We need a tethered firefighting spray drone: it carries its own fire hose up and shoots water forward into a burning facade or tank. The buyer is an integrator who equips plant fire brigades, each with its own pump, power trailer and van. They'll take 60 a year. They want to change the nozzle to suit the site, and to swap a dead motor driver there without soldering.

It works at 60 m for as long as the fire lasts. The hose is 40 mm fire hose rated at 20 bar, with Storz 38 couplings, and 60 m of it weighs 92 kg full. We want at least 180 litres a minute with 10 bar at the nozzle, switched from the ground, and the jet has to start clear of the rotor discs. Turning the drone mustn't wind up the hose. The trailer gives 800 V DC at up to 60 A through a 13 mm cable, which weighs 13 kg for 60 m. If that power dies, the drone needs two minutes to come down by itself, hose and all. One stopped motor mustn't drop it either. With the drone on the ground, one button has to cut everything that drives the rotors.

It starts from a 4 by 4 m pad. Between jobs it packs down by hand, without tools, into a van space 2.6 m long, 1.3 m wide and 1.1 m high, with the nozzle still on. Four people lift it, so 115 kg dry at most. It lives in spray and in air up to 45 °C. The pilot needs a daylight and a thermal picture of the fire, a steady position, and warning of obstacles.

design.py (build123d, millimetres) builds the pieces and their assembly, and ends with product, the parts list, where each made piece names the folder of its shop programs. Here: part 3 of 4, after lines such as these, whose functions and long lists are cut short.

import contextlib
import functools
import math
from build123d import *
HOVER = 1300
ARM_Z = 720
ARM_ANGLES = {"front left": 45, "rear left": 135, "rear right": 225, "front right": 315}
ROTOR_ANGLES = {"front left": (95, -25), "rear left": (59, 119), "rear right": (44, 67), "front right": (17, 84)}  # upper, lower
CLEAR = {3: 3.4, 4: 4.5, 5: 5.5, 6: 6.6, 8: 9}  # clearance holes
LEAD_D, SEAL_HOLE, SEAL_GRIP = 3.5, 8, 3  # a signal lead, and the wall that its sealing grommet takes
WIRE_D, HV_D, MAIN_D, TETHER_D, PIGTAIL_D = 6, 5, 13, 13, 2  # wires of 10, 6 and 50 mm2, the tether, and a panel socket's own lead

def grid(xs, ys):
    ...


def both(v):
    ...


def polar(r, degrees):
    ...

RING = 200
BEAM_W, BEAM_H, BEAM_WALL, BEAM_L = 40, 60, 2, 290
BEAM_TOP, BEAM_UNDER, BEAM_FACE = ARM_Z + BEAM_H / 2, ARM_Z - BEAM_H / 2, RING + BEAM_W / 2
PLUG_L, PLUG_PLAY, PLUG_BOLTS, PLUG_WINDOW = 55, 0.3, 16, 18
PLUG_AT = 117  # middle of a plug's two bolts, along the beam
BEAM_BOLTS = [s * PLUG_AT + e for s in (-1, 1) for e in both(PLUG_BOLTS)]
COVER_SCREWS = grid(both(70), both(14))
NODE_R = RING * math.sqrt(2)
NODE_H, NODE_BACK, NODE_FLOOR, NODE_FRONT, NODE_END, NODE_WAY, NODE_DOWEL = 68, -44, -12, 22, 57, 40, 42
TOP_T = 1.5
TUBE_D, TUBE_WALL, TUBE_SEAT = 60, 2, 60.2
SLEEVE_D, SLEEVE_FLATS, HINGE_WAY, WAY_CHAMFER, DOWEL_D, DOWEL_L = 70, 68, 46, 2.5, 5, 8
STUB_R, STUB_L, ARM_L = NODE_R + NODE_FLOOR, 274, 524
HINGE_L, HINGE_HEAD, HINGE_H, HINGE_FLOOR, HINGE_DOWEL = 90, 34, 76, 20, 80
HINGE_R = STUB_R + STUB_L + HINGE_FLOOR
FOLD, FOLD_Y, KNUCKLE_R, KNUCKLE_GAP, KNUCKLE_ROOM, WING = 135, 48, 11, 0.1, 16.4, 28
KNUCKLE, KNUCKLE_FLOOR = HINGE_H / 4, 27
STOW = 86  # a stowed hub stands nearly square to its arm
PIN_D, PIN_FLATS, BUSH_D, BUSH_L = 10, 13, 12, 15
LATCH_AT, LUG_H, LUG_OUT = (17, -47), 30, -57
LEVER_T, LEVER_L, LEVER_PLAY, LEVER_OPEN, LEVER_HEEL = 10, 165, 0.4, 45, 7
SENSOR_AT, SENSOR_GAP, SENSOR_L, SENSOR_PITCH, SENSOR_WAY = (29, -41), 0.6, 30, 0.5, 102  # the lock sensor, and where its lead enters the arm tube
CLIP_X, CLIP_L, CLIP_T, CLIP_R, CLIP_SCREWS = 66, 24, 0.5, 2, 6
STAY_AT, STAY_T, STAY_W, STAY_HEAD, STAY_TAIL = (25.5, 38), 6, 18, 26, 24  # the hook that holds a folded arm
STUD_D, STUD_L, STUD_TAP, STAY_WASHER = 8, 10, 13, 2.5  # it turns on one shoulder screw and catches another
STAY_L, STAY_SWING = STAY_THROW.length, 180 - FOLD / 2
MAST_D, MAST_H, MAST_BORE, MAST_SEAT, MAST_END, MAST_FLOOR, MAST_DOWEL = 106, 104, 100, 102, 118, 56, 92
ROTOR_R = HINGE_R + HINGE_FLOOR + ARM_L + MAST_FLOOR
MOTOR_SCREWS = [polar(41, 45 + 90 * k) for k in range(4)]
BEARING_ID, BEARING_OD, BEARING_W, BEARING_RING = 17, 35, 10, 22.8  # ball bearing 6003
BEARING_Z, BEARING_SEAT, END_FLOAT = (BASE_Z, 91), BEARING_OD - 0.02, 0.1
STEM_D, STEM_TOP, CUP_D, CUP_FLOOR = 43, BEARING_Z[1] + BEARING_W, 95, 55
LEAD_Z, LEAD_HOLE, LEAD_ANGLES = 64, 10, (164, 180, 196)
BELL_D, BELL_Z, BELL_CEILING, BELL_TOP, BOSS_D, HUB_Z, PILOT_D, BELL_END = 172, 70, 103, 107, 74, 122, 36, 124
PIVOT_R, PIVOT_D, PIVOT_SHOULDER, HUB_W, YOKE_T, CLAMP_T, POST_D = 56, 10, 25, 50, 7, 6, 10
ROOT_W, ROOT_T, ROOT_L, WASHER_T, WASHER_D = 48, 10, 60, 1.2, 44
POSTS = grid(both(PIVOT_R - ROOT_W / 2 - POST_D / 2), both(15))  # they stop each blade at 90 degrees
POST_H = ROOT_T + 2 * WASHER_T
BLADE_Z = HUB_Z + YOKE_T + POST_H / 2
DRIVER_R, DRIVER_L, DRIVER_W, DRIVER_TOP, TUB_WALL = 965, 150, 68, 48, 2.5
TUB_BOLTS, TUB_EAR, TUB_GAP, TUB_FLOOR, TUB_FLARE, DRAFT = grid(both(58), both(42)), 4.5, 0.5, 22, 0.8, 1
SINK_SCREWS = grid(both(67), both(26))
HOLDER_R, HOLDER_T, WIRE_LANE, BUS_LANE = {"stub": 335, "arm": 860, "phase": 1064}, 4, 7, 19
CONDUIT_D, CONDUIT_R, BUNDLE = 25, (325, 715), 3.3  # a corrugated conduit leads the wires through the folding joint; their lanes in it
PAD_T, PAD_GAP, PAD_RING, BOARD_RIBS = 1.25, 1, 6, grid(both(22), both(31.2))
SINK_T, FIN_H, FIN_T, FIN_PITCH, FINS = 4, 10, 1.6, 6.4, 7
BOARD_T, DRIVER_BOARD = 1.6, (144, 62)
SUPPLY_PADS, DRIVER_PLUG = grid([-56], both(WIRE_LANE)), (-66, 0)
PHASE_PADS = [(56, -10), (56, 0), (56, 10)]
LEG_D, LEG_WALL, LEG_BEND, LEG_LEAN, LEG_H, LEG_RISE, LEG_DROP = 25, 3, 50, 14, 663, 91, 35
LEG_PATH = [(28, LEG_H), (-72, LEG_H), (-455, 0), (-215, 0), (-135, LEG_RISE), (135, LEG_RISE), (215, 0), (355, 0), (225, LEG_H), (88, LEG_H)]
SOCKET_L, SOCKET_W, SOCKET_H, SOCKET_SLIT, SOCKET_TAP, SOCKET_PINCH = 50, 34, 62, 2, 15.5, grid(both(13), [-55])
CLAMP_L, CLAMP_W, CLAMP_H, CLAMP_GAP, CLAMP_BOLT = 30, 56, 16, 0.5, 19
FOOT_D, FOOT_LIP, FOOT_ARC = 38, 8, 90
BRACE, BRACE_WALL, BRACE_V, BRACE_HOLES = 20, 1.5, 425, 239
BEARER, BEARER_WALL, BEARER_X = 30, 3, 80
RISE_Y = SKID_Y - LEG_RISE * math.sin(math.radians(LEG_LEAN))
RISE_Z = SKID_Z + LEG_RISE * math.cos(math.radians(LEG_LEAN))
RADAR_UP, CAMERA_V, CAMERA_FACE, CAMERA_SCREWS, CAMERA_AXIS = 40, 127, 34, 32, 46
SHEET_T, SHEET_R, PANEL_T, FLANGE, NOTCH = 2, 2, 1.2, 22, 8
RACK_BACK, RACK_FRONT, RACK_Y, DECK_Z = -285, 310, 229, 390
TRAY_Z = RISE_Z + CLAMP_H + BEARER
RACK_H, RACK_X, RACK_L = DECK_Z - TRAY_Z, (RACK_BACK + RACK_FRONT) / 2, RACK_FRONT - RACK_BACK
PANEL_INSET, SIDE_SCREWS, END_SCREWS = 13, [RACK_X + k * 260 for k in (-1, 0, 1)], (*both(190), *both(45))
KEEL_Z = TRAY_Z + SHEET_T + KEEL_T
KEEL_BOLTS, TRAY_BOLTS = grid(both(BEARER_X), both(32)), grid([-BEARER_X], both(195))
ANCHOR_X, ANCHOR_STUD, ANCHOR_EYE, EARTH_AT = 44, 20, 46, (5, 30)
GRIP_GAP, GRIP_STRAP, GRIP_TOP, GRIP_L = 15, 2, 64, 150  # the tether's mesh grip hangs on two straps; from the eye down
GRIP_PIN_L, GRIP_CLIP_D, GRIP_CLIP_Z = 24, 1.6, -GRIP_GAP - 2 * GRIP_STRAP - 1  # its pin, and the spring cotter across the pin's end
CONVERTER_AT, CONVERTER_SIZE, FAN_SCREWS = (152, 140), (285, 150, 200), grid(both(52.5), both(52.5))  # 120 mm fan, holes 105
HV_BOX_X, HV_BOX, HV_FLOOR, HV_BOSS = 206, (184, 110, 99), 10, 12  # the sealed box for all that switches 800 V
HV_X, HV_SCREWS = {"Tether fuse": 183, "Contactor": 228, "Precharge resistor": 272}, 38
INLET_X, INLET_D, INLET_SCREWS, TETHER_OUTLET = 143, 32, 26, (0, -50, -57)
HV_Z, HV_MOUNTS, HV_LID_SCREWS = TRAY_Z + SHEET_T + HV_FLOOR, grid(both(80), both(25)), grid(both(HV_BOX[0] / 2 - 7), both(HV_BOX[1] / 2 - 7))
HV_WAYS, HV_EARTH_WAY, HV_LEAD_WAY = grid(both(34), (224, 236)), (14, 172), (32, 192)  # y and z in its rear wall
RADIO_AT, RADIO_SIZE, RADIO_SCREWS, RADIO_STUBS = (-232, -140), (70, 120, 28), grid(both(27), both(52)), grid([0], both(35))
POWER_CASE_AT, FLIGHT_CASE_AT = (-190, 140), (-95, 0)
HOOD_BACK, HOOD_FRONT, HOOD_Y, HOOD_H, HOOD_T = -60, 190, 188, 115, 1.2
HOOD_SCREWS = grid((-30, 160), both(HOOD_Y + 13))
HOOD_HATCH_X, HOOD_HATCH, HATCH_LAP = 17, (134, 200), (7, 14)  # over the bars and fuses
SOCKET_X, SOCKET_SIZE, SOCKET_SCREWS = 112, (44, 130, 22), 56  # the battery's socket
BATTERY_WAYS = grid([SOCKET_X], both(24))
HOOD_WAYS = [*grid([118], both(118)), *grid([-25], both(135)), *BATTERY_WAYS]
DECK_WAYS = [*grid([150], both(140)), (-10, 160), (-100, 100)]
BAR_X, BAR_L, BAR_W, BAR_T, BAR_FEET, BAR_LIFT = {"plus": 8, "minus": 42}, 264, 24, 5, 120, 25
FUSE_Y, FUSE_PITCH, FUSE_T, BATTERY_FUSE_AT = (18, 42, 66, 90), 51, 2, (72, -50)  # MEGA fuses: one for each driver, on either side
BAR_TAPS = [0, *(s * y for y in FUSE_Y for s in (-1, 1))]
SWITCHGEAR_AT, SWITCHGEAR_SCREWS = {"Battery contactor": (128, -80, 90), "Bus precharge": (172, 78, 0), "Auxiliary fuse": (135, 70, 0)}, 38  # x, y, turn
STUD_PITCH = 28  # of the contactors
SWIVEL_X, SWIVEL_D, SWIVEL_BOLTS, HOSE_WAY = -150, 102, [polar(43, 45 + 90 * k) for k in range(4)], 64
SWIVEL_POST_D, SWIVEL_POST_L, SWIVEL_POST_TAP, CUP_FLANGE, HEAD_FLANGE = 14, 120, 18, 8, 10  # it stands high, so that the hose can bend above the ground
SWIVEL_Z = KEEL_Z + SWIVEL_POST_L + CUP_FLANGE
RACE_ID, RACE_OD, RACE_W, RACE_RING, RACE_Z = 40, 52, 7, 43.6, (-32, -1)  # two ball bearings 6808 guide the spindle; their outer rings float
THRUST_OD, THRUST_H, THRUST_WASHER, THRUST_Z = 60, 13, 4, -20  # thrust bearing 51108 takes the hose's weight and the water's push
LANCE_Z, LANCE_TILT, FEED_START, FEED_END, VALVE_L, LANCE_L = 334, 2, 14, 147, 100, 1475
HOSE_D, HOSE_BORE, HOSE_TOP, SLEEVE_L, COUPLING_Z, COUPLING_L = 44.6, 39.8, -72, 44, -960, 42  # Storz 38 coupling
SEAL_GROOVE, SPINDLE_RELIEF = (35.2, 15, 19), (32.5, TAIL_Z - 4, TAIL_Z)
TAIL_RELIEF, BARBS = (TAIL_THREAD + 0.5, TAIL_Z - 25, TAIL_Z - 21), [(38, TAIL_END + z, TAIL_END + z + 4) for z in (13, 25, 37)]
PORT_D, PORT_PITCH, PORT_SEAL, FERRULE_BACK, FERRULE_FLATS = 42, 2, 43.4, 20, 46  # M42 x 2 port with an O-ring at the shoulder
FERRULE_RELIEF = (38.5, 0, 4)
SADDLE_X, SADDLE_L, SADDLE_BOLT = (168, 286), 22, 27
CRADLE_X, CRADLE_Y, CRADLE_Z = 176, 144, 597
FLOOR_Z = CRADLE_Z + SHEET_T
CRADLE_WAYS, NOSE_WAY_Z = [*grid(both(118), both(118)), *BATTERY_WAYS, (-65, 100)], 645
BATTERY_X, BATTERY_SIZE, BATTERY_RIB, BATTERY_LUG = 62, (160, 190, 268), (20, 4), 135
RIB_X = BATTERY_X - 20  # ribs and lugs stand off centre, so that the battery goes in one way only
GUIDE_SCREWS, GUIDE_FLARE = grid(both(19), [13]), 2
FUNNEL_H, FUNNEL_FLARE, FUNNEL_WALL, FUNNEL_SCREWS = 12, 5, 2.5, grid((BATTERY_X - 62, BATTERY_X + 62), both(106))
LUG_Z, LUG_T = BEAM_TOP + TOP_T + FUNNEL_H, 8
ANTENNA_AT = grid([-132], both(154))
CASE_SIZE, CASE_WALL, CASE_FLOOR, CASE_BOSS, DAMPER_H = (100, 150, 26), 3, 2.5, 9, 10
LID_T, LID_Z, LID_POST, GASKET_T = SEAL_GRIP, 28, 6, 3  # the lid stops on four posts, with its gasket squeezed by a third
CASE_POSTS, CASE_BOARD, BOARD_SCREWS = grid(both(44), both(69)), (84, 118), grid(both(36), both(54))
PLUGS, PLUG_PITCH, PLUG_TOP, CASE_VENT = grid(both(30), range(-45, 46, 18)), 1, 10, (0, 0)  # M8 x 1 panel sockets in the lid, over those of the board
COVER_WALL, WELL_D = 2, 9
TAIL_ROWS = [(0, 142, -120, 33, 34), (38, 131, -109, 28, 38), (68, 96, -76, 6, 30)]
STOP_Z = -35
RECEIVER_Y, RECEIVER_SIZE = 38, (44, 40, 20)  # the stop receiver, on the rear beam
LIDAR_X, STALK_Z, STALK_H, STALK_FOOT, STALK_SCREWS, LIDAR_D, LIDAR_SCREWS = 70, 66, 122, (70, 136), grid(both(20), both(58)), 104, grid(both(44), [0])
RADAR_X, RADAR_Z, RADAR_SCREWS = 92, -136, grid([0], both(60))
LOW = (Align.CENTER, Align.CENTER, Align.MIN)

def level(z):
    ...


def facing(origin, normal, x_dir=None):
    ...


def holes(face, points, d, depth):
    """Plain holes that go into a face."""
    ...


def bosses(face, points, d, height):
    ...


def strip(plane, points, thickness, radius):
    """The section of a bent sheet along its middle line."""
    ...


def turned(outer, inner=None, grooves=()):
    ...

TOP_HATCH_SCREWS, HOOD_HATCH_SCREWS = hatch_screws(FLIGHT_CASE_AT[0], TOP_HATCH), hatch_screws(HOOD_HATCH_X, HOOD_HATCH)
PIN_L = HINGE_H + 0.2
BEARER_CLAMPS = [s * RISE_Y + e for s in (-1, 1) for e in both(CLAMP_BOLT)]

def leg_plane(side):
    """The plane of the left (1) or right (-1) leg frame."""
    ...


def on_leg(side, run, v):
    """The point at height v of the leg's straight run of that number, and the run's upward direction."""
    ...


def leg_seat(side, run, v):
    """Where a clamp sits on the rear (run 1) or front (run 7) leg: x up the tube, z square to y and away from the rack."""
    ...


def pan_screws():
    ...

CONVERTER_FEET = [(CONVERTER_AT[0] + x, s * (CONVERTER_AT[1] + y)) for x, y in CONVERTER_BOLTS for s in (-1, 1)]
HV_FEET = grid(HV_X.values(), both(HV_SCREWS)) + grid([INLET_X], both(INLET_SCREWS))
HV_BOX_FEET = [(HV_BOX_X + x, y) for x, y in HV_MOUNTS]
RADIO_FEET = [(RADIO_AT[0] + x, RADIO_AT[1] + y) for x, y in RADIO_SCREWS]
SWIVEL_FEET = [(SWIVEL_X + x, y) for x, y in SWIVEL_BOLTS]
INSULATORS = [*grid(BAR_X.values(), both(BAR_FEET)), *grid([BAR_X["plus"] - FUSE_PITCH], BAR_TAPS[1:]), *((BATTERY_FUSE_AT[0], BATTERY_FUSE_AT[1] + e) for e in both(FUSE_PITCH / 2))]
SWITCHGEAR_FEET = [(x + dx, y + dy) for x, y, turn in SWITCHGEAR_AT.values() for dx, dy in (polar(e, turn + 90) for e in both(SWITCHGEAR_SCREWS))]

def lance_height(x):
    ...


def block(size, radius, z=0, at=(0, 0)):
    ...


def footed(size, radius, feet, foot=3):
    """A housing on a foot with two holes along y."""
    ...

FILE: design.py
def make_battery():
    l, w, h = BATTERY_SIZE
    lug, rib = LUG_Z - FLOOR_Z, (RIB_X - BATTERY_X, 0)
    with BuildPart() as battery:
        add(block(BATTERY_SIZE, 12))
        add(block((l + 6, w + 6, 34), 15, h - 44))
        chamfer(battery.edges().group_by(Axis.Z)[-1], 7)
        chamfer(battery.edges().group_by(Axis.Z)[0], 3)
        add(block((BATTERY_RIB[0], w + 2 * BATTERY_RIB[1], lug - 6), 2, 6, rib))
        add(block((30, 2 * BATTERY_LUG + 20, LUG_T), 8, lug, rib))
        holes(level(lug + LUG_T), grid(rib[:1], both(BATTERY_LUG)), CLEAR[6], LUG_T)
        with Locations(*[(x, y, lug + 4) for x in both(l / 2) for y in range(-60, 61, 15)]):
            Box(5, 6, 48, align=LOW, mode=Mode.SUBTRACT)  # cooling ribs
        extrude(strip(Plane.YZ, [(-62, h - 1), (-50, h + 19), (50, h + 19), (62, h - 1)], 6, 8), 12, both=True)  # handle
        add(block([size + 1 for size in SOCKET_SIZE], 4, at=(SOCKET_X - BATTERY_X, 0)), mode=Mode.SUBTRACT)
    return battery.part


def make_battery_socket():
    with BuildPart() as socket:
        add(block(SOCKET_SIZE, 4))
        chamfer(socket.edges().group_by(Axis.Z)[-1], 2)
        holes(level(3), [(0, y) for _, y in BATTERY_WAYS], 42, 3)
        holes(level(10), grid([0], both(SOCKET_SCREWS)), 4, 10)
    return socket.part


def make_antenna():
    return turned([(12, -10), (12, 0), (50, 0), (50, 10), (44, 14), (40, 42), (34, 48)])


def make_lidar():
    with BuildPart() as lidar:
        add(turned([(LIDAR_D, 0), (LIDAR_D, 18), (LIDAR_D - 4, 20), (LIDAR_D - 4, 56), (LIDAR_D, 58), (LIDAR_D, 66), (LIDAR_D - 8, 73), (LIDAR_D - 24, 75)]))
        holes(level(9), LIDAR_SCREWS, 4, 9)
    return lidar.part


def make_front_radar():
    with BuildPart() as radar:
        add(footed((50, 104, 96), 12, RADAR_SCREWS[1][1]))
        chamfer(radar.edges().group_by(Axis.Z)[-1], 7)
    return radar.part


def make_side_radar():
    with BuildPart() as radar:
        add(turned([(76, 0), (80, 2), (80, 22), (70, 30), (40, 34)]))
        holes(level(13), grid([0], both(CLAMP_BOLT)), 5, 13)
    return radar.part


def make_camera_yoke():
    with BuildPart() as yoke:
        with BuildSketch(Plane.YZ):
            RectangleRounded(40, 2 * CAMERA_SCREWS + 14, 8)
            Rectangle(80, 26)
        extrude(amount=4)
        for y in (40, -32):
            with BuildSketch(Plane.XZ.offset(-y)):
                with Locations((CAMERA_AXIS / 2, 0)):
                    Rectangle(CAMERA_AXIS, 26)
                with Locations((CAMERA_AXIS, 0)):
                    Circle(18)
            extrude(amount=8)
        holes(Plane.XZ.offset(37), [(CAMERA_AXIS, 0)], 14.1, 74)
        holes(Plane.YZ.offset(4), grid([0], both(CAMERA_SCREWS)), CLEAR[4], 4)
    return yoke.part


def make_camera_head():
    with BuildPart() as head:
        Box(60, 63, 54)
        fillet(head.edges().filter_by(Axis.Y), 12)
        Cylinder(7, 73, rotation=(90, 0, 0))
        bosses(Plane.YZ.offset(30), [(-13, 0)], 28, 5)  # zoom lens
        bosses(Plane.YZ.offset(30), [(17, 0)], 20, 3)  # thermal lens
    return head.part


def make_lock_sensor():
    return turned([(5, 0), (5, SENSOR_L - 4), (4, SENSOR_L)])


def make_stop_button():
    return turned([(19, -34), (19, -14), (22, -13), (22, 0), (28, 0), (28, 6), (18, 6), (18, 11), (32, 11), (32, 17), (22, 21)])


def make_valve_body():
    """Water runs along z; the gearmotor hangs toward x."""
    half = VALVE_L / 2
    with BuildPart() as body:
        add(turned([(54, -half), (54, -28), (64, -22), (64, 22), (54, 28), (54, half)]))
        bosses(Plane.YZ, [(0, 0)], 30, 40)
        with BuildSketch(Plane.YZ.offset(40)):
            RectangleRounded(62, 76, 8)
        extrude(amount=60)
        for s in (-1, 1):
            port = facing((0, 0, s * half), (0, 0, s))
            holes(port, [(0, 0)], PORT_SEAL, 4.5)
            holes(port, [(0, 0)], PORT_D, 21)
            holes(port, [(0, 0)], 32, half)
        Sphere(26.05, rotation=(0, 0, 180), mode=Mode.SUBTRACT)
        holes(Plane.YZ.offset(60), [(0, 0)], 12.1, 60)
    return body.part


def make_valve_ball():
    with BuildPart() as ball:
        Sphere(26, rotation=(0, 0, 180))
        bosses(Plane.YZ, [(0, 0)], 12, 59.9)
        holes(level(30), [(0, 0)], 32, 60)
    return ball.part


def make_coupling():
    """Both halves with their tails for the hoses, locked face to face at z = 0 and drawn as one piece"""
    half = [(70, 0), (72, 2), (72, 20), (60, 26), (52, COUPLING_L), (HOSE_BORE, COUPLING_L), (HOSE_BORE, COUPLING_L + 43), (38, COUPLING_L + 45)]
    with BuildPart() as pair:
        add(turned([*[(d, -z) for d, z in half[:0:-1]], *half], [(33, z) for z in both(half[-1][1])]))
        with Locations(*[(0, 0, z) for z in both(11)]), PolarLocations(36, 6):
            Box(5, 6, 16)
    return pair.part


LEADER_L = SWIVEL_Z + HOSE_TOP - COUPLING_Z - COUPLING_L
MAIN_HOSE_L = HOVER + COUPLING_Z - COUPLING_L


# ---------------------------------------------------------------- putting it together
AIR, FLIP = Pos(0, 0, HOVER), Rot(180, 0, 0)
UP, DOWN, AHEAD, BEHIND, LEFT, RIGHT = (0, 0, 1), (0, 0, -1), (1, 0, 0), (-1, 0, 0), (0, 1, 0), (0, -1, 0)
LANCE_LINE = AIR * Pos(SWIVEL_X, 0, LANCE_Z) * Rot(0, 90 - LANCE_TILT, 0)
SWIVEL = AIR * Pos(SWIVEL_X, 0, SWIVEL_Z)
VALVE_AT = FEED_END + FERRULE_BACK + VALVE_L / 2
NOZZLE_AT = VALVE_AT + VALVE_L / 2 + LANCE_L + 2 * FERRULE_BACK
POWER_CASE = AIR * Pos(*POWER_CASE_AT, TRAY_Z + SHEET_T + DAMPER_H)
FLIGHT_CASE = AIR * Pos(*FLIGHT_CASE_AT, FLOOR_Z + DAMPER_H)
CAMERA = AIR * Pos(on_leg(1, 7, CAMERA_V)[0])
RADAR_SEAT = AIR * leg_plane(-1) * Pos(LEG_PATH[3]) * Rot(0, 0, math.degrees(math.atan2(LEG_RISE, LEG_PATH[4][0] - LEG_PATH[3][0]))) * Pos(RADAR_UP, 0, 0)

places, bodies, order, joins, joints, stops, drives, bends, stow = {}, {"airframe": []}, [], [], [], [], [], [], {}


def point(frame, *local):
    return list((frame * Pos(*local)).position) if local else list(frame.position)


def direction(frame, way):
    return [round(v, 6) for v in (frame * Pos(*way)).position - frame.position]


def spread(frame, points, z=0, turn=Location()):
    return [frame * Pos(x, y, z) * turn for x, y in points]


def place(piece, at, body="airframe"):
    """Records one more copy of a piece, and gives its name."""
    places.setdefault(piece, []).append(at)
    bodies.setdefault(body, []).append(name := f"{piece}-{len(places[piece])}")
    return name


def step(names, frame, way=UP, travel=80, path=None):
    """One step of the assembly; way and path count in frame."""
    order.append({"put": names, "path": [direction(frame, move) for move in path]} if path else {"put": names, "from": direction(frame, way), "travel": travel})


def put(piece, at, way=UP, travel=80, body="airframe", path=None, join=None):
    """Places a copy, or several that come from the same side, and joins each to (copy, how)."""
    several = at if isinstance(at, list) else [at]
    names = [place(piece, one, body) for one in several]
    step(names, several[0], way, travel, path)
    joins.extend([name, *join] for name in names if join)
    return names if isinstance(at, list) else names[0]


@contextlib.contextmanager
def aside(name, frame, way=UP, travel=80, path=None):
    """What is put inside this block is built on the bench, and goes on as one."""
    start = len(order)
    yield
    order[start:] = [{"group": name, "steps": order[start:]}]
    step([f"@{name}"], frame, way, travel, path)


def bolt(size, length, heads, grip, body="airframe", nut_path=None):
    """Cap screws with lock nuts."""
    put(f"Cap screw M{size}x{length}", heads, travel=length + 35, body=body)
    put(f"Lock nut M{size}", [head * Pos(0, 0, -grip) * FLIP for head in heads], travel=length - grip + 4, body=body, path=nut_path)


def hinge(name, on, frame, axis=UP, **more):
    joints.append({"name": name, "type": "hinge", "on": on, "moves": name, "at": point(frame), "axis": direction(frame, axis), **more})


def bearing(kind, at, way, shaft_body, seat_body, seat=None):
    inner, outer = place(f"{kind} inner ring", at, shaft_body), place(f"{kind} outer ring", at, seat_body)
    step([inner, outer], at, way, 110)
    if seat:
        joins.append([outer, seat, "press"])
    return inner


def clinch(sheet, points, face):
    """Presses nuts into the underside of a level sheet."""
    put("Clinch nut", spread(AIR, points, face, FLIP), travel=10, join=(sheet, "press"))


def put_pan(piece, frame):
    """A pan, with nuts pressed inside its flanges."""
    sheet = put(piece, frame)
    for at, out in pan_screws():
        put("Clinch nut", frame * facing(at, -Vector(out)).offset(SHEET_T).location, travel=10, join=(sheet, "press"))
    return sheet


def fit_case(frame, board, sheet):
    with aside(f"{board} case", frame, travel=120):
        put("Electronics case", frame)
        put(board, frame * Pos(0, 0, CASE_BOSS))
        put("Cap screw M3x6", spread(frame, BOARD_SCREWS, CASE_BOSS + BOARD_T))
        put("Case gasket", frame * Pos(0, 0, CASE_SIZE[2]))
        with aside(f"{board} lid", frame):
            put("Case lid", frame * Pos(0, 0, LID_Z))
            put("Vent plug", frame * Pos(*CASE_VENT, LID_Z))  # lets the barometer, and the warm air, breathe
            put("Panel socket", spread(frame, PLUGS, LID_Z), DOWN, 20)  # their leads are plugged on the board before the lid goes down
        put("Cap screw M3x8", spread(frame, CASE_POSTS, LID_Z + LID_T))
        put("Damper", spread(frame, CASE_POSTS, -DAMPER_H), DOWN)
    put("Button screw M4x6", spread(frame, CASE_POSTS, -DAMPER_H - sheet, FLIP))


def fit_hv_box():
    box = AIR * Pos(HV_BOX_X, 0, HV_Z - HV_FLOOR)
    wall = lambda y, z: AIR * facing((HV_BOX_X - HV_BOX[0] / 2 + SEAL_GRIP, y, z), BEHIND).location
    with aside("high-voltage box", AIR, travel=120):
        put("High-voltage box", box)
        put("Wire grommet", [wall(*way) for way in (*HV_WAYS, HV_EARTH_WAY)], travel=20)
        put("Sealing grommet", wall(*HV_LEAD_WAY), travel=20)
        put("Tether inlet", AIR * Pos(INLET_X, 0, HV_Z), travel=120)
        for piece, x in HV_X.items():
            put(piece, AIR * Pos(x, 0, HV_Z), travel=100)
        put("Cap screw M4x8", spread(AIR, HV_FEET, HV_Z + 3), travel=100)
        put("High-voltage lid", box * Pos(0, 0, HV_BOX[2]))
        put("Cap screw M4x10", spread(box, HV_LID_SCREWS, HV_BOX[2] + SEAL_GRIP))
    put("Cap screw M4x8", spread(AIR, HV_BOX_FEET, TRAY_Z, FLIP))


def fit_rack():
    floor, inside = TRAY_Z + SHEET_T, TRAY_Z - BEARER_WALL
    put_pan("Rack tray", AIR * Pos(0, 0, TRAY_Z))
    put("Bearer", spread(AIR, grid(both(BEARER_X), [0]), TRAY_Z - BEARER / 2, Rot(0, 0, 90)), DOWN)
    put("Keel", AIR * Pos(0, 0, floor))
    bolt(6, 25, spread(AIR, KEEL_BOLTS, inside, FLIP), KEEL_Z - inside)
    bolt(6, 16, spread(AIR, TRAY_BOLTS, inside, FLIP), floor - inside)
    bolt(6, 20, [AIR * Pos(*EARTH_AT, TRAY_Z) * FLIP], KEEL_Z - TRAY_Z)  # earth stud, on masked faces
    with aside("anchor", AIR, DOWN):
        put("Load cell", AIR * Pos(ANCHOR_X, 0, floor))
        eye = AIR * Pos(ANCHOR_X, 0, floor - ANCHOR_EYE)
        put("Cable grip", eye, DOWN)
        head = eye * Plane.YZ.offset(GRIP_GAP / 2 + GRIP_STRAP).location
        pin = put("Grip pin", head, travel=60)
        put("Grip clip", head * Pos(0, 0, GRIP_CLIP_Z), RIGHT, 40, join=(pin, "press"))  # both are drawn by hand when the tether comes off
    put("Lock nut M8", AIR * Pos(ANCHOR_X, 0, KEEL_Z))
    fit_hv_box()
    put("Radio", AIR * Pos(*RADIO_AT, floor))
    put("Cap screw M4x8", spread(AIR, RADIO_FEET, TRAY_Z, FLIP))
    fit_case(POWER_CASE, "Power board", SHEET_T)
    for side in (1, -1):
        converter = AIR * Pos(CONVERTER_AT[0], side * CONVERTER_AT[1], floor)
        with aside(f"converter {side:+}", converter, travel=120):
            put("Converter", converter)
            fan = converter * facing((-CONVERTER_SIZE[0] / 2, 0, CONVERTER_SIZE[2] / 2), BEHIND, LEFT).location
            put("Fan", fan)
            put("Cap screw M4x45", spread(fan, FAN_SCREWS, 38))
    put("Cap screw M6x16", spread(AIR, [p for p in CONVERTER_FEET if p[0] == BEARER_X], inside, FLIP))
    put("Cap screw M6x12", spread(AIR, [p for p in CONVERTER_FEET if p[0] != BEARER_X], TRAY_Z, FLIP))


def fit_water_way():
    put("Swivel post", spread(AIR, SWIVEL_FEET, KEEL_Z))
    put("Cap screw M6x25", spread(AIR, SWIVEL_FEET, TRAY_Z, FLIP))
    with aside("swivel", SWIVEL, travel=120):
        put("Swivel cup", SWIVEL)
        with aside("spindle", SWIVEL, travel=120):
            spindle = put("Swivel spindle", SWIVEL, body="swivel")
            thrust = SWIVEL * Pos(0, 0, THRUST_Z)
            step(washers := [place("Thrust bearing shaft washer", thrust, "swivel"), place("Thrust bearing housing washer", thrust)], SWIVEL, DOWN)
            upper = bearing("Swivel bearing", SWIVEL * Pos(0, 0, RACE_Z[1]), UP, "swivel", "airframe")
            put("Swivel seal", SWIVEL * Pos(0, 0, sum(SEAL_GROOVE[1:]) / 2), body="swivel")
        lower = bearing("Swivel bearing", SWIVEL * Pos(0, 0, RACE_Z[0]), DOWN, "swivel", "airframe")
        joins.extend([ring, spindle, "press"] for ring in (washers[0], upper, lower))
        put("Tail seal", SWIVEL * Pos(0, 0, sum(SPINDLE_RELIEF[1:]) / 2), DOWN, body="swivel")
    hinge("swivel", "airframe", SWIVEL)
    port = lambda s, way: LANCE_LINE * Pos(0, 0, s) * (FLIP if way < 0 else Location())
    inlet, outlet, tip = port(VALVE_AT - VALVE_L / 2, 1), port(VALVE_AT + VALVE_L / 2, -1), port(NOZZLE_AT, 1)
    seal = Pos(0, 0, FERRULE_RELIEF[2] / 2)
    with aside("riser", SWIVEL, travel=220):  # TIG welds
        pipe = put("Feed pipe", LANCE_LINE * Pos(0, 0, FEED_START))
        put("Swivel head", SWIVEL, direction(LANCE_LINE, DOWN), join=(pipe, "weld"))
        put("Ferrule", inlet, join=(pipe, "weld"))  # tacked with a valve screwed tight on it, so that the gear motor hangs plumb
        put("Port seal", inlet * seal)
        valve = LANCE_LINE * Pos(0, 0, VALVE_AT)
        step(pair := [place("Valve body", valve), place("Valve ball", valve, "valve")], valve)
    hinge("valve", "airframe", valve, AHEAD, range=[0, 90])
    drives.append({"joint": "valve", "by": pair, "rated": 15, "peak": 20, "speed": 18})
    put("Cap screw M6x30", spread(SWIVEL, SWIVEL_BOLTS, HEAD_FLANGE))
    with aside("lance", LANCE_LINE, travel=220):
        lance = put("Lance", LANCE_LINE * Pos(0, 0, NOZZLE_AT - FERRULE_BACK - LANCE_L))
        for end in (outlet, tip):
            put("Ferrule", end, join=(lance, "weld"))
        for end in (outlet, tip):
            put("Port seal", end * seal)
        with aside("nozzle", tip):
            put("Nozzle", tip)
            put("Flow straightener", tip, DOWN)

def fit_deck():
    under = DECK_Z - SHEET_T
    put("Lance saddle", AIR * Pos(0, 0, under))
    for x in SADDLE_X:
        put("Saddle cap", AIR * Pos(x, 0, lance_height(x)), path=[(0, 0, -25), (200, 0, 0)])
    with aside("deck", AIR):
        clinch(put_pan("Rack deck", AIR * Pos(0, 0, DECK_Z) * FLIP), HOOD_SCREWS + SWITCHGEAR_FEET, under)
        put("Grommet", spread(AIR, DECK_WAYS, under))
        put("Bar insulator", spread(AIR, INSULATORS[:4], DECK_Z))
        put("Fuse insulator", spread(AIR, INSULATORS[4:], DECK_Z))
        put("Lock nut M6", spread(AIR, INSULATORS, under, FLIP))
        bar_top = DECK_Z + BAR_LIFT + BAR_T
        for pole, x in BAR_X.items():
            fused = BAR_TAPS[1:] if pole == "plus" else ()
            with aside(f"{pole} bar", AIR):
                put("Bus bar", AIR * Pos(x, 0, DECK_Z + BAR_LIFT))
                bolt(6, 16, spread(AIR, [(x, y) for y in BAR_TAPS if y not in fused], bar_top), BAR_T)
                for y in fused:
                    put("Arm fuse", AIR * Pos(x - FUSE_PITCH / 2, y, bar_top))
                    bolt(6, 16, [AIR * Pos(x, y, bar_top + FUSE_T)], BAR_T + FUSE_T)
        put("Battery fuse", AIR * Pos(*BATTERY_FUSE_AT, bar_top) * Rot(0, 0, 90))
        put("Cap screw M6x16", spread(AIR, INSULATORS[:4], bar_top))  # each takes up to three cable lugs
        put("Cap screw M6x12", spread(AIR, INSULATORS[4:], bar_top + FUSE_T))
        for piece, (x, y, turn) in SWITCHGEAR_AT.items():
            put(piece, AIR * Pos(x, y, DECK_Z) * Rot(0, 0, turn))
        put("Cap screw M4x8", spread(AIR, SWITCHGEAR_FEET, DECK_Z + 3))
    for x in SADDLE_X:
        bolt(5, 80, spread(AIR, grid([x], both(SADDLE_BOLT)), DECK_Z), DECK_Z - lance_height(x) + 26, nut_path=[(0, 0, 25), (200, 0, 0)])
    walls = [("Rear panel", facing((RACK_BACK, 0, TRAY_Z), BEHIND, RIGHT), END_SCREWS), ("Front panel", facing((RACK_FRONT, 0, TRAY_Z), AHEAD, LEFT), END_SCREWS)]
    for piece, wall, screws in walls:
        along_lance = (0, math.tan(math.radians(LANCE_TILT)), 1)
        put(piece, AIR * wall.location, *((along_lance, 1450) if piece == "Front panel" else ()))
        put("Button screw M4x6", spread(AIR * wall.location, grid(screws, (PANEL_INSET, RACK_H - PANEL_INSET)), PANEL_T))
    for side in (1, -1):
        put("Side panel", AIR * Pos(RACK_X, side * RACK_Y + PANEL_T * (side > 0), TRAY_Z) * Rot(90, 0, 0), (0, 0, -side))
        heads = [AIR * facing((x, side * (RACK_Y + PANEL_T), z), (0, side, 0)).location for x, z in grid(SIDE_SCREWS, (TRAY_Z + PANEL_INSET, DECK_Z - PANEL_INSET))]
        put("Button screw M4x6", heads)
    with aside("hood", AIR, travel=120):
        clinch(put("Hood", AIR * Pos(0, 0, DECK_Z)), HOOD_HATCH_SCREWS, DECK_Z + HOOD_H - HOOD_T)
        put("Grommet", spread(AIR, HOOD_WAYS, DECK_Z + HOOD_H - (HOOD_T + SHEET_T) / 2))
    put("Button screw M4x6", spread(AIR, HOOD_SCREWS, DECK_Z + HOOD_T))


def clamp_on(leg, seat, halves=(Location(), FLIP)):
    for half in halves:
        put("Tube clamp", seat * half, travel=40, join=(leg, "clamp"))


def fit_legs():
    legs = {}
    for side in (1, -1):
        plane = AIR * leg_plane(side)
        with aside(f"leg {side:+}", AIR, (0, side, 0), 250):
            leg = legs[side] = put("Leg frame", plane)
            for x, off in ((0, 55), (PLUG_AT, -55)):
                socket = AIR * Pos(x, side * RING, BEAM_UNDER) * Rot(0, 0, 90 - 90 * side)
                put("Leg socket", socket, path=[(side * off, 0, 0), (0, 0, 90)], join=(leg, "clamp"))
                put("Cap screw M5x30", spread(socket * Plane.XZ.offset(SOCKET_W / 2).location, SOCKET_PINCH))
            for corner, above in (LEG_PATH[2:0:-1], LEG_PATH[7:9]):
                lean, out = math.atan2(LEG_H, abs(corner[0] - above[0])), math.copysign(1, corner[0])
                centre = plane * Pos(corner[0] - out * LEG_BEND / math.tan(lean / 2), LEG_BEND, 0)
                put("Foot", centre * Rot(0, 0, out * FOOT_ARC / 2 - 90), AHEAD, 40, join=(leg, "glue"))
            for x in both(BEARER_X):
                clamp_on(leg, AIR * Pos(x, side * RISE_Y, RISE_Z))
    bolt(5, 45, spread(AIR, grid(both(BEARER_X), BEARER_CLAMPS), TRAY_Z - BEARER + BEARER_WALL), BEARER_WALL + 2 * CLAMP_H)
    for run in (1, 7):
        inner, outer = [], []
        for side in (1, -1):
            seat = AIR * leg_seat(side, run, BRACE_V).location
            clamp_on(legs[side], seat)
            near, far = sorted(spread(seat, grid([0], both(CLAMP_BOLT)), CLAMP_H), key=lambda head: abs(head.position.Y))
            inner.append(near)
            outer.append(far)
        put("Leg brace", facing((inner[0].position + inner[1].position) / 2, direction(inner[0], UP), LEFT).offset(BRACE / 2).location)
        bolt(5, 45, [head * Pos(0, 0, BRACE_WALL) for head in inner], BRACE_WALL + 2 * CLAMP_H)
        bolt(5, 40, outer, 2 * CLAMP_H)
    clamp_on(legs[-1], RADAR_SEAT)
    put("Side radar", RADAR_SEAT * Pos(0, 0, CLAMP_H))
    put("Cap screw M5x40", spread(RADAR_SEAT * FLIP, grid([0], both(CLAMP_BOLT)), CLAMP_H))
    seat = AIR * leg_seat(1, 7, CAMERA_V).location
    put("Camera bracket", CAMERA, direction(seat, UP), join=(legs[1], "clamp"))
    clamp_on(legs[1], seat, [FLIP])
    put("Tapping screw 4.8x32", spread(seat * FLIP, grid([0], both(CLAMP_BOLT)), CLAMP_H))
    yoke, head = CAMERA * Pos(CAMERA_FACE, 0, 0), CAMERA * Pos(CAMERA_FACE + CAMERA_AXIS, 0, 0)
    step(pair := [place("Camera yoke", yoke), place("Camera head", head, "camera tilt")], AIR, AHEAD)
    put("Tapping screw 4.2x13", spread(yoke * Plane.YZ.location, grid([0], both(CAMERA_SCREWS)), 4))
    hinge("camera tilt", "airframe", head, LEFT, range=[-30, 90])
    drives.append({"joint": "camera tilt", "by": pair, "rated": 0.2, "peak": 0.4, "speed": 90})


def arm_frame(name):
    return AIR * Pos(0, 0, ARM_Z) * Rot(0, 0, ARM_ANGLES[name])


def fit_ring():
    nodes, top = {}, BEAM_TOP + TOP_T

    def beam(turn, way):
        at = AIR * Rot(0, 0, turn) * Pos(0, -RING, ARM_Z)
        with aside(f"beam {turn}", AIR, way):
            name = put("Frame beam", at)
            if turn % 180 == 0:
                put("Beam plug", at, AHEAD, BEAM_L)
            put("Rivet nut", spread(at * Plane.XZ.location, COVER_SCREWS, BEAM_W / 2), travel=20, join=(name, "crimp"))  # upset behind the wall; drawn without the bulge

    def plug(*names):
        for name in names:
            nodes[name] = place("Corner node", arm_frame(name) * Pos(NODE_R, 0, 0))
            step([nodes[name]], AIR, AHEAD if "front" in name else BEHIND)

    with aside("ring", AIR, travel=200):
        beam(0, UP)
        plug("rear right", "front right")
        beam(90, LEFT)
        beam(270, LEFT)
        with aside("left side", AIR, LEFT):
            beam(180, UP)
            plug("front left", "rear left")
        with aside("cradle", AIR, DOWN, 200):
            put("Cradle", AIR * Pos(0, 0, CRADLE_Z))
            put("Grommet", spread(AIR, CRADLE_WAYS, CRADLE_Z))
            for side in (1, -1):
                put("Grommet", AIR * facing((side * (CRADLE_X - SHEET_T), 0, NOSE_WAY_Z), (side, 0, 0)).location)
            fit_case(FLIGHT_CASE, "Flight board", SHEET_T)
            put("Battery socket", AIR * Pos(SOCKET_X, 0, FLOOR_Z))
            put("Button screw M4x10", spread(AIR, grid([SOCKET_X], both(SOCKET_SCREWS)), CRADLE_Z, FLIP))
            for turn in (0, 180):
                guide = AIR * Pos(RIB_X, 0, FLOOR_Z) * Rot(0, 0, turn) * Pos(0, BATTERY_SIZE[1] / 2, 0)
                name = put("Battery guide", guide)
                put("Insert", guide * Pos(0, BATTERY_LUG - BATTERY_SIZE[1] / 2, BEAM_TOP - FLOOR_Z), join=(name, "press"))  # knurled and melted in
                put("Tapping screw 4.2x13", spread(guide, GUIDE_SCREWS, -SHEET_T, FLIP))
        with aside("top plate", AIR):
            clinch(put("Top plate", AIR * Pos(0, 0, BEAM_TOP)), TOP_HATCH_SCREWS, BEAM_TOP)
            put("Battery funnel", AIR * Pos(0, 0, top))
            put("Tapping screw 2.9x9.5", spread(AIR, FUNNEL_SCREWS, BEAM_TOP, FLIP))
            put("Antenna", spread(AIR, ANTENNA_AT, top))
            put("Antenna nut", spread(AIR, ANTENNA_AT, BEAM_TOP, FLIP))
        bolt(6, 75, spread(AIR, grid(both(RING), BEAM_BOLTS), top), TOP_T + BEAM_H + SHEET_T)
        bolt(6, 70, spread(AIR, grid(BEAM_BOLTS[:2], both(RING)), top), TOP_T + BEAM_H)
    put("Cap screw M6x75", spread(AIR, grid([*both(PLUG_BOLTS), *BEAM_BOLTS[2:]], both(RING)), top), travel=90)  # through the plugs into the leg sockets
    return nodes


def fit_arm(name, node):
    """Stub, folding joint with its latch, arm tube, mast and both drivers."""
    frame, fold, latch, stay = arm_frame(name), f"{name} fold", f"{name} latch", f"{name} stay"
    joint = frame * Pos(HINGE_R, 0, 0)
    holder = lambda where: frame * Plane.YZ.offset(HOLDER_R[where]).location

    def dowels(r, sleeve, body):
        for turn in (Location(), FLIP):
            put("Grooved pin", frame * Pos(r, 0, 0) * turn * Pos(0, 0, SLEEVE_FLATS / 2), travel=15, body=body, join=(sleeve, "press"))

    def plugged(piece, where, plug, tube, travel):
        with aside(f"{name} {piece}", holder(where), travel=travel):
            disc = put(piece, holder(where), body=fold, join=(tube, "glue"))
            put(plug, spread(holder(where), grid([0], both(WIRE_LANE)), HOLDER_T / 2), body=fold, join=(disc, "press"))

    def half(at, body, tube=None):
        with aside(f"{name} {body} half", frame, AHEAD, 100):
            made = put("Hinge half", at, body=body, join=tube and (tube, "glue"))
            for z, way in ((KNUCKLE / 2, UP), (-1.5 * KNUCKLE, DOWN)):
                put("Hinge bush", at * Pos(0, FOLD_Y, z - BUSH_L / 2), way, 50, body, join=(made, "press"))
        return made

    stub = put("Stub tube", frame * Pos(STUB_R, 0, 0), AHEAD, join=(node, "glue"))
    put("Stub cable holder", holder("stub"), travel=230, join=(stub, "glue"))
    fixed = half(joint * Rot(0, 180, 0), "airframe", stub)
    dowels(NODE_R + NODE_DOWEL, node, "airframe")
    dowels(HINGE_R - HINGE_DOWEL, fixed, "airframe")
    moving = half(joint, fold)
    pin = joint * Pos(0, FOLD_Y, HINGE_H / 2)
    hinge_pin = put("Hinge pin", pin, travel=100)
    put("Pin washer", pin * Pos(0, 0, -PIN_L) * FLIP, travel=30)
    put("Lock nut M8", pin * Pos(0, 0, -PIN_L - 4) * FLIP, travel=30)
    seat = joint * Pos(CLIP_X, -SLEEVE_FLATS / 2, 0) * Rot(90, 0, 0)
    pivot = joint * Pos(-LATCH_AT[0], LATCH_AT[1], 0)
    tube = put("Arm tube", joint * Pos(HINGE_FLOOR, 0, 0), AHEAD, 90, fold, join=(moving, "glue"))
    clip = put("Latch clip", seat, body=fold)
    put("Button screw M3x4", spread(seat, grid(both(CLIP_SCREWS), [0]), CLIP_T), body=fold)
    put("Lock sensor", joint * Pos(*SENSOR_AT, -LEVER_T / 2 - SENSOR_GAP) * FLIP, travel=40, body=fold)  # it sees the lever only within the cam's dwell
    put("Sensor nut", joint * Pos(*SENSOR_AT, -LUG_H / 2) * FLIP, travel=40, body=fold)
    catch = put("Catch pin", joint * Pos(*LATCH_AT, LUG_H / 2), body=fold)
    put("Lock nut M8", joint * Pos(*LATCH_AT, -LUG_H / 2) * FLIP, travel=30, body=fold)
    lever = put("Latch lever", pivot, RIGHT, 50, latch)
    order[-1]["turn"] = {"at": point(pivot), "axis": list(DOWN), "angle": 25}
    put("Latch screw", pivot * Pos(0, 0, LUG_H / 2))
    put("Lock nut M8", pivot * Pos(0, 0, -LUG_H / 2) * FLIP, travel=30)
    put("Sealing grommet", joint * Pos(SENSOR_WAY, 0, SEAL_GRIP - TUBE_D / 2) * FLIP, travel=20, body=fold)
    plugged("Cable holder", "arm", "Supply plug", tube, 290)
    plugged("Phase lead holder", "phase", "Phase plug", tube, 80)
    mast = put("Motor mast", frame * Pos(ROTOR_R, 0, 0), AHEAD, body=fold, join=(tube, "glue"))
    dowels(HINGE_R + HINGE_DOWEL, moving, fold)
    dowels(ROTOR_R - MAST_DOWEL, mast, fold)
    eye, room = joint * Pos(-STAY_AT[0], STAY_AT[1], HINGE_H / 2), (STUD_L - STAY_T) / 2
    washer = put("Stay washer", eye * Pos(0, 0, (room - STAY_WASHER) / 2), travel=20)  # drawn unsqueezed; the screw squeezes each by a fifth
    hook = put("Stay hook", eye * Pos(0, 0, room) * Rot(0, 0, 180), travel=20, body=stay)
    put("Stay washer", eye * Pos(0, 0, STUD_L - (room + STAY_WASHER) / 2), travel=20)
    put("Stay screw", eye * Pos(0, 0, STUD_L), travel=30)
    stud = put("Stay screw", joint * Pos(*STAY_AT, HINGE_H / 2 + STUD_L), travel=30, body=fold)
    for layer, turn in (("upper", Location()), ("lower", FLIP)):
        driver = frame * Pos(DRIVER_R, 0, 0) * turn
        put("Driver tub", driver, body=fold)
        put("Driver board", driver * Pos(0, 0, DRIVER_TOP) * FLIP, DOWN, body=fold)
        put("Thermal pad", driver * Pos(0, 0, DRIVER_TOP), body=fold)
        put("Pad ring", spread(driver, SINK_SCREWS, DRIVER_TOP), body=fold)
        put("Heat sink", driver * Pos(0, 0, DRIVER_TOP + PAD_GAP), body=fold)
        put("Tapping screw 2.9x16", spread(driver, SINK_SCREWS, DRIVER_TOP + PAD_GAP + SINK_T), body=fold)
    bolt(4, 16, spread(frame * Pos(DRIVER_R, 0, 0), TUB_BOLTS, TUB_EAR), 2 * TUB_EAR, fold)
    hinge(latch, "airframe", pivot, DOWN, range=[0, LEVER_OPEN], holds_by=[clip, lever])
    hinge(fold, "airframe", pin, range=[0, FOLD], holds_by=[lever, catch], after={latch: LEVER_OPEN})  # the latch holds it spread, and the stay hook folded
    hinge(stay, "airframe", eye, DOWN, range=[0, STAY_SWING], holds_by=[washer, hook])
    stops.extend([{"joint": latch, "at": 0, "between": [lever, catch]}, {"joint": latch, "at": LEVER_OPEN, "between": [lever, fixed]},
                  *({"joint": fold, "at": at, "between": [fixed, moving]} for at in (0, FOLD)),
                  {"joint": stay, "at": 0, "between": [hook, hinge_pin]}, {"joint": stay, "at": STAY_SWING, "between": [hook, stud]}])
    bends.append([clip, lever])


def turns_left(name, layer):
    """Neighbours, and the two rotors of a pair, turn opposite ways."""
    return (name in ("front right", "rear left")) == (layer == "upper")


def fit_rotor(name, layer):
    """One motor with its folding propeller."""
    fold, rotor, up = f"{name} fold", f"{name} {layer} rotor", 1 if layer == "upper" else -1
    axis = arm_frame(name) * Pos(ROTOR_R, 0, 0)
    angle = ROTOR_ANGLES[name][up < 0] - ARM_ANGLES[name]
    turn = FLIP if up < 0 else Location()
    motor, spinning = axis * turn, axis * Rot(0, 0, angle) * turn
    with aside(f"{rotor} stator", motor):
        base = put("Motor base", motor, body=fold)
        for lead in LEAD_ANGLES:
            put("Lead grommet", motor * facing((*polar(MAST_D / 2 - 6, lead), LEAD_Z), (*polar(1, lead), 0)).location, travel=15, body=fold)
        stator = put("Stator", motor, body=fold, join=(base, "glue"))  # high-temperature retaining compound, as for the magnet ring
        first = bearing("Motor bearing", spinning * Pos(0, 0, BEARING_Z[0]), DOWN, rotor, fold, base)
        put("Bearing spacer", spinning * Pos(0, 0, BEARING_Z[0] + BEARING_W), body=rotor)
        second = bearing("Motor bearing", spinning * Pos(0, 0, BEARING_Z[1]), UP, rotor, fold, base)
        shaft = put("Motor shaft", spinning, DOWN, 100, rotor)
        joins.extend([ring, shaft, "press"] for ring in (first, second))
        put("Shim", spinning * Pos(0, 0, STEM_TOP), body=rotor)
        put("Key", spinning, AHEAD, 20, rotor)
    put("Cap screw M5x16", spread(motor, MOTOR_SCREWS, CUP_FLOOR), body=fold)
    with aside(f"{rotor} bell", motor):
        bell = put("Motor bell", spinning, body=rotor)
        magnets = put("Magnet ring", spinning, DOWN, body=rotor, join=(bell, "glue"))
    put("Shaft nut", spinning * Pos(0, 0, BELL_END), body=rotor)
    hinge(rotor, fold, axis * Pos(0, 0, up * BLADE_Z))
    drives.append({"joint": rotor, "by": [stator, magnets], "rated": 17, "peak": 27, "speed": 15300})  # hover at full height takes 1900 to 2020 rpm and 16.5 N m; the peak lifts 1.6 times as much
    stow[name][rotor] = (STOW - angle) % 360
    eyes, posts = grid(both(PIVOT_R), [0]), HUB_Z + YOKE_T + POST_H
    with aside(f"{rotor} propeller", motor):
        yoke = put("Hub yoke", spinning * Pos(0, 0, HUB_Z), body=rotor)
        washers = put("Blade washer", spread(spinning, eyes, HUB_Z + YOKE_T), body=rotor)
        for k, washer in enumerate(reversed(washers)):
            pivot, folding = axis * Rot(0, 0, angle + 180 * k) * Pos(PIVOT_R, 0, up * BLADE_Z), f"{name} {layer} blade {k + 1}"
            blade = put("Blade CCW" if turns_left(name, layer) else "Blade CW", pivot, (0, 0, up), body=folding)
            hinge(folding, rotor, pivot, range=[-90, 90], holds_by=[washer, blade])
            stops.extend({"joint": folding, "at": at, "between": [blade, yoke]} for at in (-90, 90))
            stow[name][folding] = 90 - 180 * k
        put("Blade washer", spread(spinning, eyes, posts - WASHER_T), body=rotor)
        put("Hub plate", spinning * Pos(0, 0, posts), body=rotor)
        put("Pivot screw", spread(spinning, eyes, posts + CLAMP_T), body=rotor)
        put("Lock nut M8", spread(spinning, eyes, HUB_Z, FLIP), travel=30, body=rotor)
    put("Cap screw M5x40", spread(spinning, POSTS, posts + CLAMP_T), body=rotor)


def fit_covers():
    face = lambda turn: AIR * Pos(0, 0, ARM_Z) * Rot(0, 0, turn) * Pos(BEAM_FACE, 0, 0)
    with aside("nose", AIR, AHEAD, 250):
        put("Nose cover", face(0))
        radar, stalk = face(0) * Pos(RADAR_X, 0, RADAR_Z) * FLIP, face(0) * Pos(LIDAR_X, 0, STALK_Z)
        put("Front radar", radar)
        put("Tapping screw 4.2x13", spread(radar, RADAR_SCREWS, 3))
        with aside("lidar", AIR):
            put("Lidar stalk", stalk)
            put("Lidar", stalk * Pos(0, 0, STALK_H))
            put("Cap screw M4x12", spread(stalk, LIDAR_SCREWS, STALK_H - 5, FLIP), travel=30)
        put("Tapping screw 4.2x16", spread(stalk, STALK_SCREWS, 5))
    put("Stop receiver", face(180) * facing((0, RECEIVER_Y, 0), AHEAD, LEFT).location, join=("Frame beam-3", "glue"))  # the rear beam
    with aside("tail", AIR, BEHIND):
        put("Tail cover", face(180))
        button = face(180) * facing((TAIL_ROWS[-1][0], 0, STOP_Z), AHEAD).location
        put("Stop button", button)
        put("Button nut", button * Pos(0, 0, -COVER_WALL) * FLIP)
    for turn in (90, 270):
        put("Side fairing", face(turn), AHEAD)
    for turn in (0, 90, 180, 270):
        put("Cap screw M4x12", spread(face(turn) * Plane.YZ.location, COVER_SCREWS, 3), travel=170)


def fit_hatches():
    """They go on when all wires are bolted and plugged."""
    put("Top hatch", AIR * Pos(*FLIGHT_CASE_AT, BEAM_TOP + TOP_T))
    put("Button screw M4x6", spread(AIR, TOP_HATCH_SCREWS, BEAM_TOP + 2 * TOP_T))
    put("Hood hatch", AIR * Pos(HOOD_HATCH_X, 0, DECK_Z + HOOD_H), path=[(0, 0, 20), (-450, 0, 0)])
    for head in spread(AIR, HOOD_HATCH_SCREWS, DECK_Z + HOOD_H + HOOD_T):
        put("Hatch screw", head, path=[(0, 0, 20), (-450, 0, 0)])


def fit_supplies():
    put("Battery", AIR * Pos(BATTERY_X, 0, FLOOR_Z), travel=200)
    put("Thumb screw", spread(AIR, grid([RIB_X], both(BATTERY_LUG)), LUG_Z + LUG_T), travel=35)
    put("Tether plug", AIR * Pos(INLET_X, 0, HV_Z), DOWN)
    coupling = AIR * Pos(SWIVEL_X, 0, COUPLING_Z)
    with aside("hose", AIR, DOWN, 130):  # the sleeves are crimped on the bench, and drawn as they are afterwards
        pair = put("Hose coupling", coupling, body="swivel")
        for piece, end in (("Main hose", coupling * FLIP * Pos(0, 0, COUPLING_L)), ("Leader hose", coupling * Pos(0, 0, COUPLING_L))):
            with aside(piece, end):
                hose = put(piece, end, body="swivel", join=(pair, "crimp"))
                put("Hose sleeve", end, DOWN, body="swivel", join=(hose, "crimp"))
        put("Hose sleeve", SWIVEL * Pos(0, 0, BARBS[0][1] - 6), body="swivel", join=(hose, "crimp"))
        put("Hose tail", SWIVEL, body="swivel", join=(hose, "crimp"))


def assemble():
    fit_rack()
    fit_water_way()
    fit_deck()
    fit_legs()
    nodes = fit_ring()
    fit_covers()
    for name in ARM_ANGLES:
        fit_arm(name, nodes[name])
    for name in ARM_ANGLES:
        stow[name] = {}
        for layer in ("upper", "lower"):
            fit_rotor(name, layer)
    fit_hatches()
    fit_supplies()
    names = list(ARM_ANGLES)
    for name, ahead in zip(names, names[1:] + names[:1]):  # an arm folds once its own blades and the next arm's are stowed
        fold, stay = (next(j for j in joints if j["name"] == f"{name} {kind}") for kind in ("fold", "stay"))
        fold["after"] |= stow[name] | stow[ahead]
        stay["after"] = fold["after"] | {fold["name"]: FOLD}


def copies(name, piece):
    return [at * piece for at in places[name]]


# ---------------------------------------------------------------- wiring
RED, BLACK, ORANGE, GREY, GREEN = "red rubber", "black rubber", "orange rubber", "dark grey rubber", "green rubber"


def run(frame, *points, body="airframe"):
    return [(body, Vector(point(frame, *p))) for p in points]


def cable(d, finish, way):
    """A cable along a chain of (body, corner); each corner is rounded to 3.4 diameters."""
    legs = [b[1] - a[1] for a, b in zip(way, way[1:])]
    through = [[way[0][0], way[0][1], legs[0].normalized()]]
    for (body, corner), before, after in zip(way[1:], legs, legs[1:]):
        back = 3.4 * d * math.tan(math.radians(before.get_angle(after)) / 2)
        if back < 0.12 * d:
            through.append([body, corner, after.normalized()])
            continue
        for leg, side in ((before, -1), (after, 1)):
            at = corner + leg.normalized() * side * min(back, leg.length)
            if (at - through[-1][1]).dot(through[-1][2]) > 1:
                through.append([body, at, leg.normalized()])
    if (way[-1][1] - through[-1][1]).length > 1:
        through.append([way[-1][0], way[-1][1], legs[-1].normalized()])
    return {"d": d, "finish": finish, "through": [[body, [round(v, 2) for v in at], [round(v, 4) for v in along]] for body, at, along in through]}


def from_plug(case, k, height):
    """Straight up from the panel socket of that number."""
    return run(case, (*PLUGS[k], LID_Z + PLUG_TOP), (*PLUGS[k], height + HOVER - case.position.Z))


def pigtails(case):
    """From each panel socket to the board, in a loop that lets the lid be lifted."""
    for x, y in PLUGS:
        side, high, low = math.copysign(1, x), LID_Z - 2.5, LID_Z - 6.5
        yield cable(PIGTAIL_D, GREY, run(case, (x - 4.5 * side, y + 3, high), (side * 4, y + 7.5, high), (side * 4, y - 10, low), (x, y, low), (x, y, CASE_BOSS + BOARD_T + 4)))


def loose_turns(start, end, y, z):
    """Two turns round a tube's axis: the slack that folding takes. They have twice the pitch where they open out and where they close in."""
    lane, steps = Vector(0, y, z).normalized(), [2] * 3 + [1] * 7 + [2] * 2
    return [tuple(Vector(start + (end - start) * sum(steps[:k]) / sum(steps), 0, 0) + lane.rotate(Axis.X, 60 * k) * min(23, 11 * k, 18 * (12 - k))) for k in range(1, 12)]


def along_arm(name, bundle, lane):
    """Through node and conduit, round its loose turns, and into the arm's cable holder."""
    frame, start, end = arm_frame(name), CONDUIT_R[1] + 4, HOLDER_R["arm"] - 26
    beyond = [(HINGE_R + 60, *bundle), (start, *bundle), *loose_turns(start, end, *bundle), (end, *lane), (HOLDER_R["arm"], *lane)]
    return run(frame, (HINGE_R - 60, *bundle)) + run(frame, *beyond, body=f"{name} fold")


def arm_cables(name):
    frame, fold = arm_frame(name), f"{name} fold"
    front, side = 1 if "front" in name else -1, 1 if "left" in name else -1
    rise = math.hypot(*CRADLE_WAYS[0])
    hood = Vector(next(p for p in HOOD_WAYS if p[0] * front > 0 and p[1] * side > 0))
    terminal, board = DECK_Z + BAR_LIFT + BAR_T + 8, DRIVER_TOP - BOARD_T
    yield cable(CONDUIT_D, BLACK, run(frame, (CONDUIT_R[0], 0, 0), (HINGE_R - 60, 0, 0)) + run(frame, (HINGE_R + 60, 0, 0), (CONDUIT_R[1], 0, 0), body=fold))
    for up, fuse_y in zip((1, -1), FUSE_Y[:2] if front > 0 else FUSE_Y[2:]):
        driver, motor = (frame * Pos(r, 0, 0) * (FLIP if up < 0 else Location()) for r in (DRIVER_R, ROTOR_R))
        for (x, y), finish, bar in zip(SUPPLY_PADS, (RED, BLACK), (BAR_X["plus"] - FUSE_PITCH, BAR_X["minus"])):
            across, high = up * math.copysign(BUNDLE, y), up * BUNDLE
            hole = hood + Vector(direction(frame, (-high, across, 0)))
            way = run(AIR, (bar, side * fuse_y, terminal), (bar, side * fuse_y, 456 + 4 * up), (hole.X, hole.Y, 478), (hole.X, hole.Y, 528))
            way += run(frame, (rise - high, across, 574 - ARM_Z), (rise - high, across, high)) + along_arm(name, (across, high), (up * y, up * WIRE_LANE))
            yield cable(WIRE_D, finish, way)
            yield cable(WIRE_D, finish, way[-1:] + run(driver, (x, y, WIRE_LANE), (x, y, board), body=fold))  # from the plug on
        for (x, y), angle, z in zip(PHASE_PADS, reversed(LEAD_ANGLES), (7, 14, 21)):
            slack = [(*polar(31, turn), z) for turn in (252, 322, 32, angle - 80)]  # round the mast's room, so that the plug can be drawn out
            way = run(driver, (x, y, board), (x, y, WIRE_LANE), (HOLDER_R["phase"] - DRIVER_R, y, WIRE_LANE), body=fold)
            yield cable(WIRE_D, ORANGE, way)
            yield cable(WIRE_D, ORANGE, way[-1:] + run(motor, (-38, y, WIRE_LANE), *slack, (*polar(30, angle), z), (*polar(30, angle), LEAD_Z), (*polar(59, angle), LEAD_Z), body=fold))
    driver, joint, beside = frame * Pos(DRIVER_R + DRIVER_PLUG[0], 0, 0), frame * Pos(HINGE_R, 0, 0), LEAD_D / 2 + 0.15
    lane = BUNDLE + 4.7
    way = from_plug(FLIGHT_CASE, {(-1, -1): 0, (-1, 1): 5, (1, -1): 6, (1, 1): 11}[front, side], ARM_Z)
    way += run(AIR, (-30, side * 134, ARM_Z), (95, side * 134, ARM_Z)) if front > 0 else []
    way += run(frame, (rise + 38, lane, 0)) + along_arm(name, (lane, 0), (BUS_LANE, 0)) + run(frame, (HOLDER_R["arm"] + 24, BUS_LANE, 0), body=fold)
    yield cable(LEAD_D, GREY, way + run(driver, (0, beside, 0), (0, beside, board - 4), body=fold))
    yield cable(LEAD_D, GREY, run(driver, (0, -beside, board - 4), (0, -beside, 4 - board), body=fold))
    branch, floor = HOLDER_R["arm"] - HINGE_R - 20, 2.5 + TUBE_WALL - TUBE_D / 2  # the lock sensor's cores leave the arm's lead beyond the loose turns
    yield cable(LEAD_D, BLACK, run(joint, (branch, BUS_LANE, 0), (branch - 40, 0, floor), (SENSOR_WAY + 45, 0, floor), (SENSOR_WAY + 22, 0, -16), (SENSOR_WAY, 0, -16), (SENSOR_WAY, 0, -46),
                                   (*SENSOR_AT, -50), (*SENSOR_AT, -LEVER_T / 2 - SENSOR_GAP - SENSOR_L), body=fold))


def wire(d, finish, *points):
    return cable(d, finish, run(AIR, *points))


def lead(case, k, height, *points):
    return cable(LEAD_D, GREY, from_plug(case, k, height) + run(AIR, *points))


def high_voltage_cables():
    floor, rear, inner = TRAY_Z + SHEET_T, HV_BOX_X - HV_BOX[0] / 2, CONVERTER_AT[1] - CONVERTER_SIZE[1] / 2
    fuse, switch, resistor = HV_X.values()
    half, stud, outlet = STUD_PITCH / 2, HV_Z + 65, HV_Z + TETHER_OUTLET[2]
    yield wire(TETHER_D, BLACK, (INLET_X, TETHER_OUTLET[1], outlet), (INLET_X, -125, outlet), (ANCHOR_X, -125, 85), (ANCHOR_X, 0, 85),  # a slack loop from the plug to the grip
               (ANCHOR_X, 0, -160), (ANCHOR_X + 20, 0, -400), (ANCHOR_X + 45, 0, 7 - HOVER))
    for pole, z in zip(both(half), sorted({z for _, z in HV_WAYS})):
        yield wire(HV_D, ORANGE, (INLET_X + 20, pole / 2, HV_Z + 14), (fuse - 13, pole / 2, HV_Z + 14))
        yield wire(HV_D, ORANGE, (fuse, pole, HV_Z + 40), (fuse, pole, stud - 1), (switch - half, pole, stud - 1))
        for e in (-1, 1):
            yield wire(3, ORANGE, (switch + half * e, pole, stud - 2), (switch + half * e + 9, pole * (1.25 - 0.25 * e), stud + 8), (resistor - 5 * e, pole * (1.25 - 0.25 * e), stud + 8),
                       (resistor - 5 * e, pole * (1.25 - 0.25 * e), HV_Z + 18))
        for y in both(HV_WAYS[-1][0]):
            yield wire(HV_D, ORANGE, (switch + half, pole, stud + 1), (switch - 20, y, z), (rear - 25, y, z), (rear - 55, math.copysign(inner, y), z))
    y, z = HV_LEAD_WAY
    yield lead(POWER_CASE, 7, 240, (-60, 52, 240), (40, y, z), (INLET_X - 4, y, z), (INLET_X - 4, 12, HV_Z + 26))  # the coil's lead, by way of the interlock
    yield wire(LEAD_D, GREY, (INLET_X + 4, 12, HV_Z + 26), (INLET_X + 4, y, z), (fuse - 15, 46, z), (resistor, 46, HV_Z + 10), (resistor, 30, HV_Z + 10))
    yield wire(LEAD_D, GREY, (resistor - 11, 0, HV_Z + 10), (switch + 28, 0, HV_Z + 10))
    earth, (y, z) = (*EARTH_AT, KEEL_Z + 12.5), HV_EARTH_WAY
    yield wire(HV_D, GREEN, (INLET_X - 18, y, z), (rear - 25, y, z), earth)
    yield wire(HV_D, GREEN, earth, (EARTH_AT[0] + 13, inner, earth[2]))
    yield wire(HV_D, GREEN, earth, (EARTH_AT[0], -EARTH_AT[1], earth[2]), (EARTH_AT[0] + 13, -inner, earth[2]))
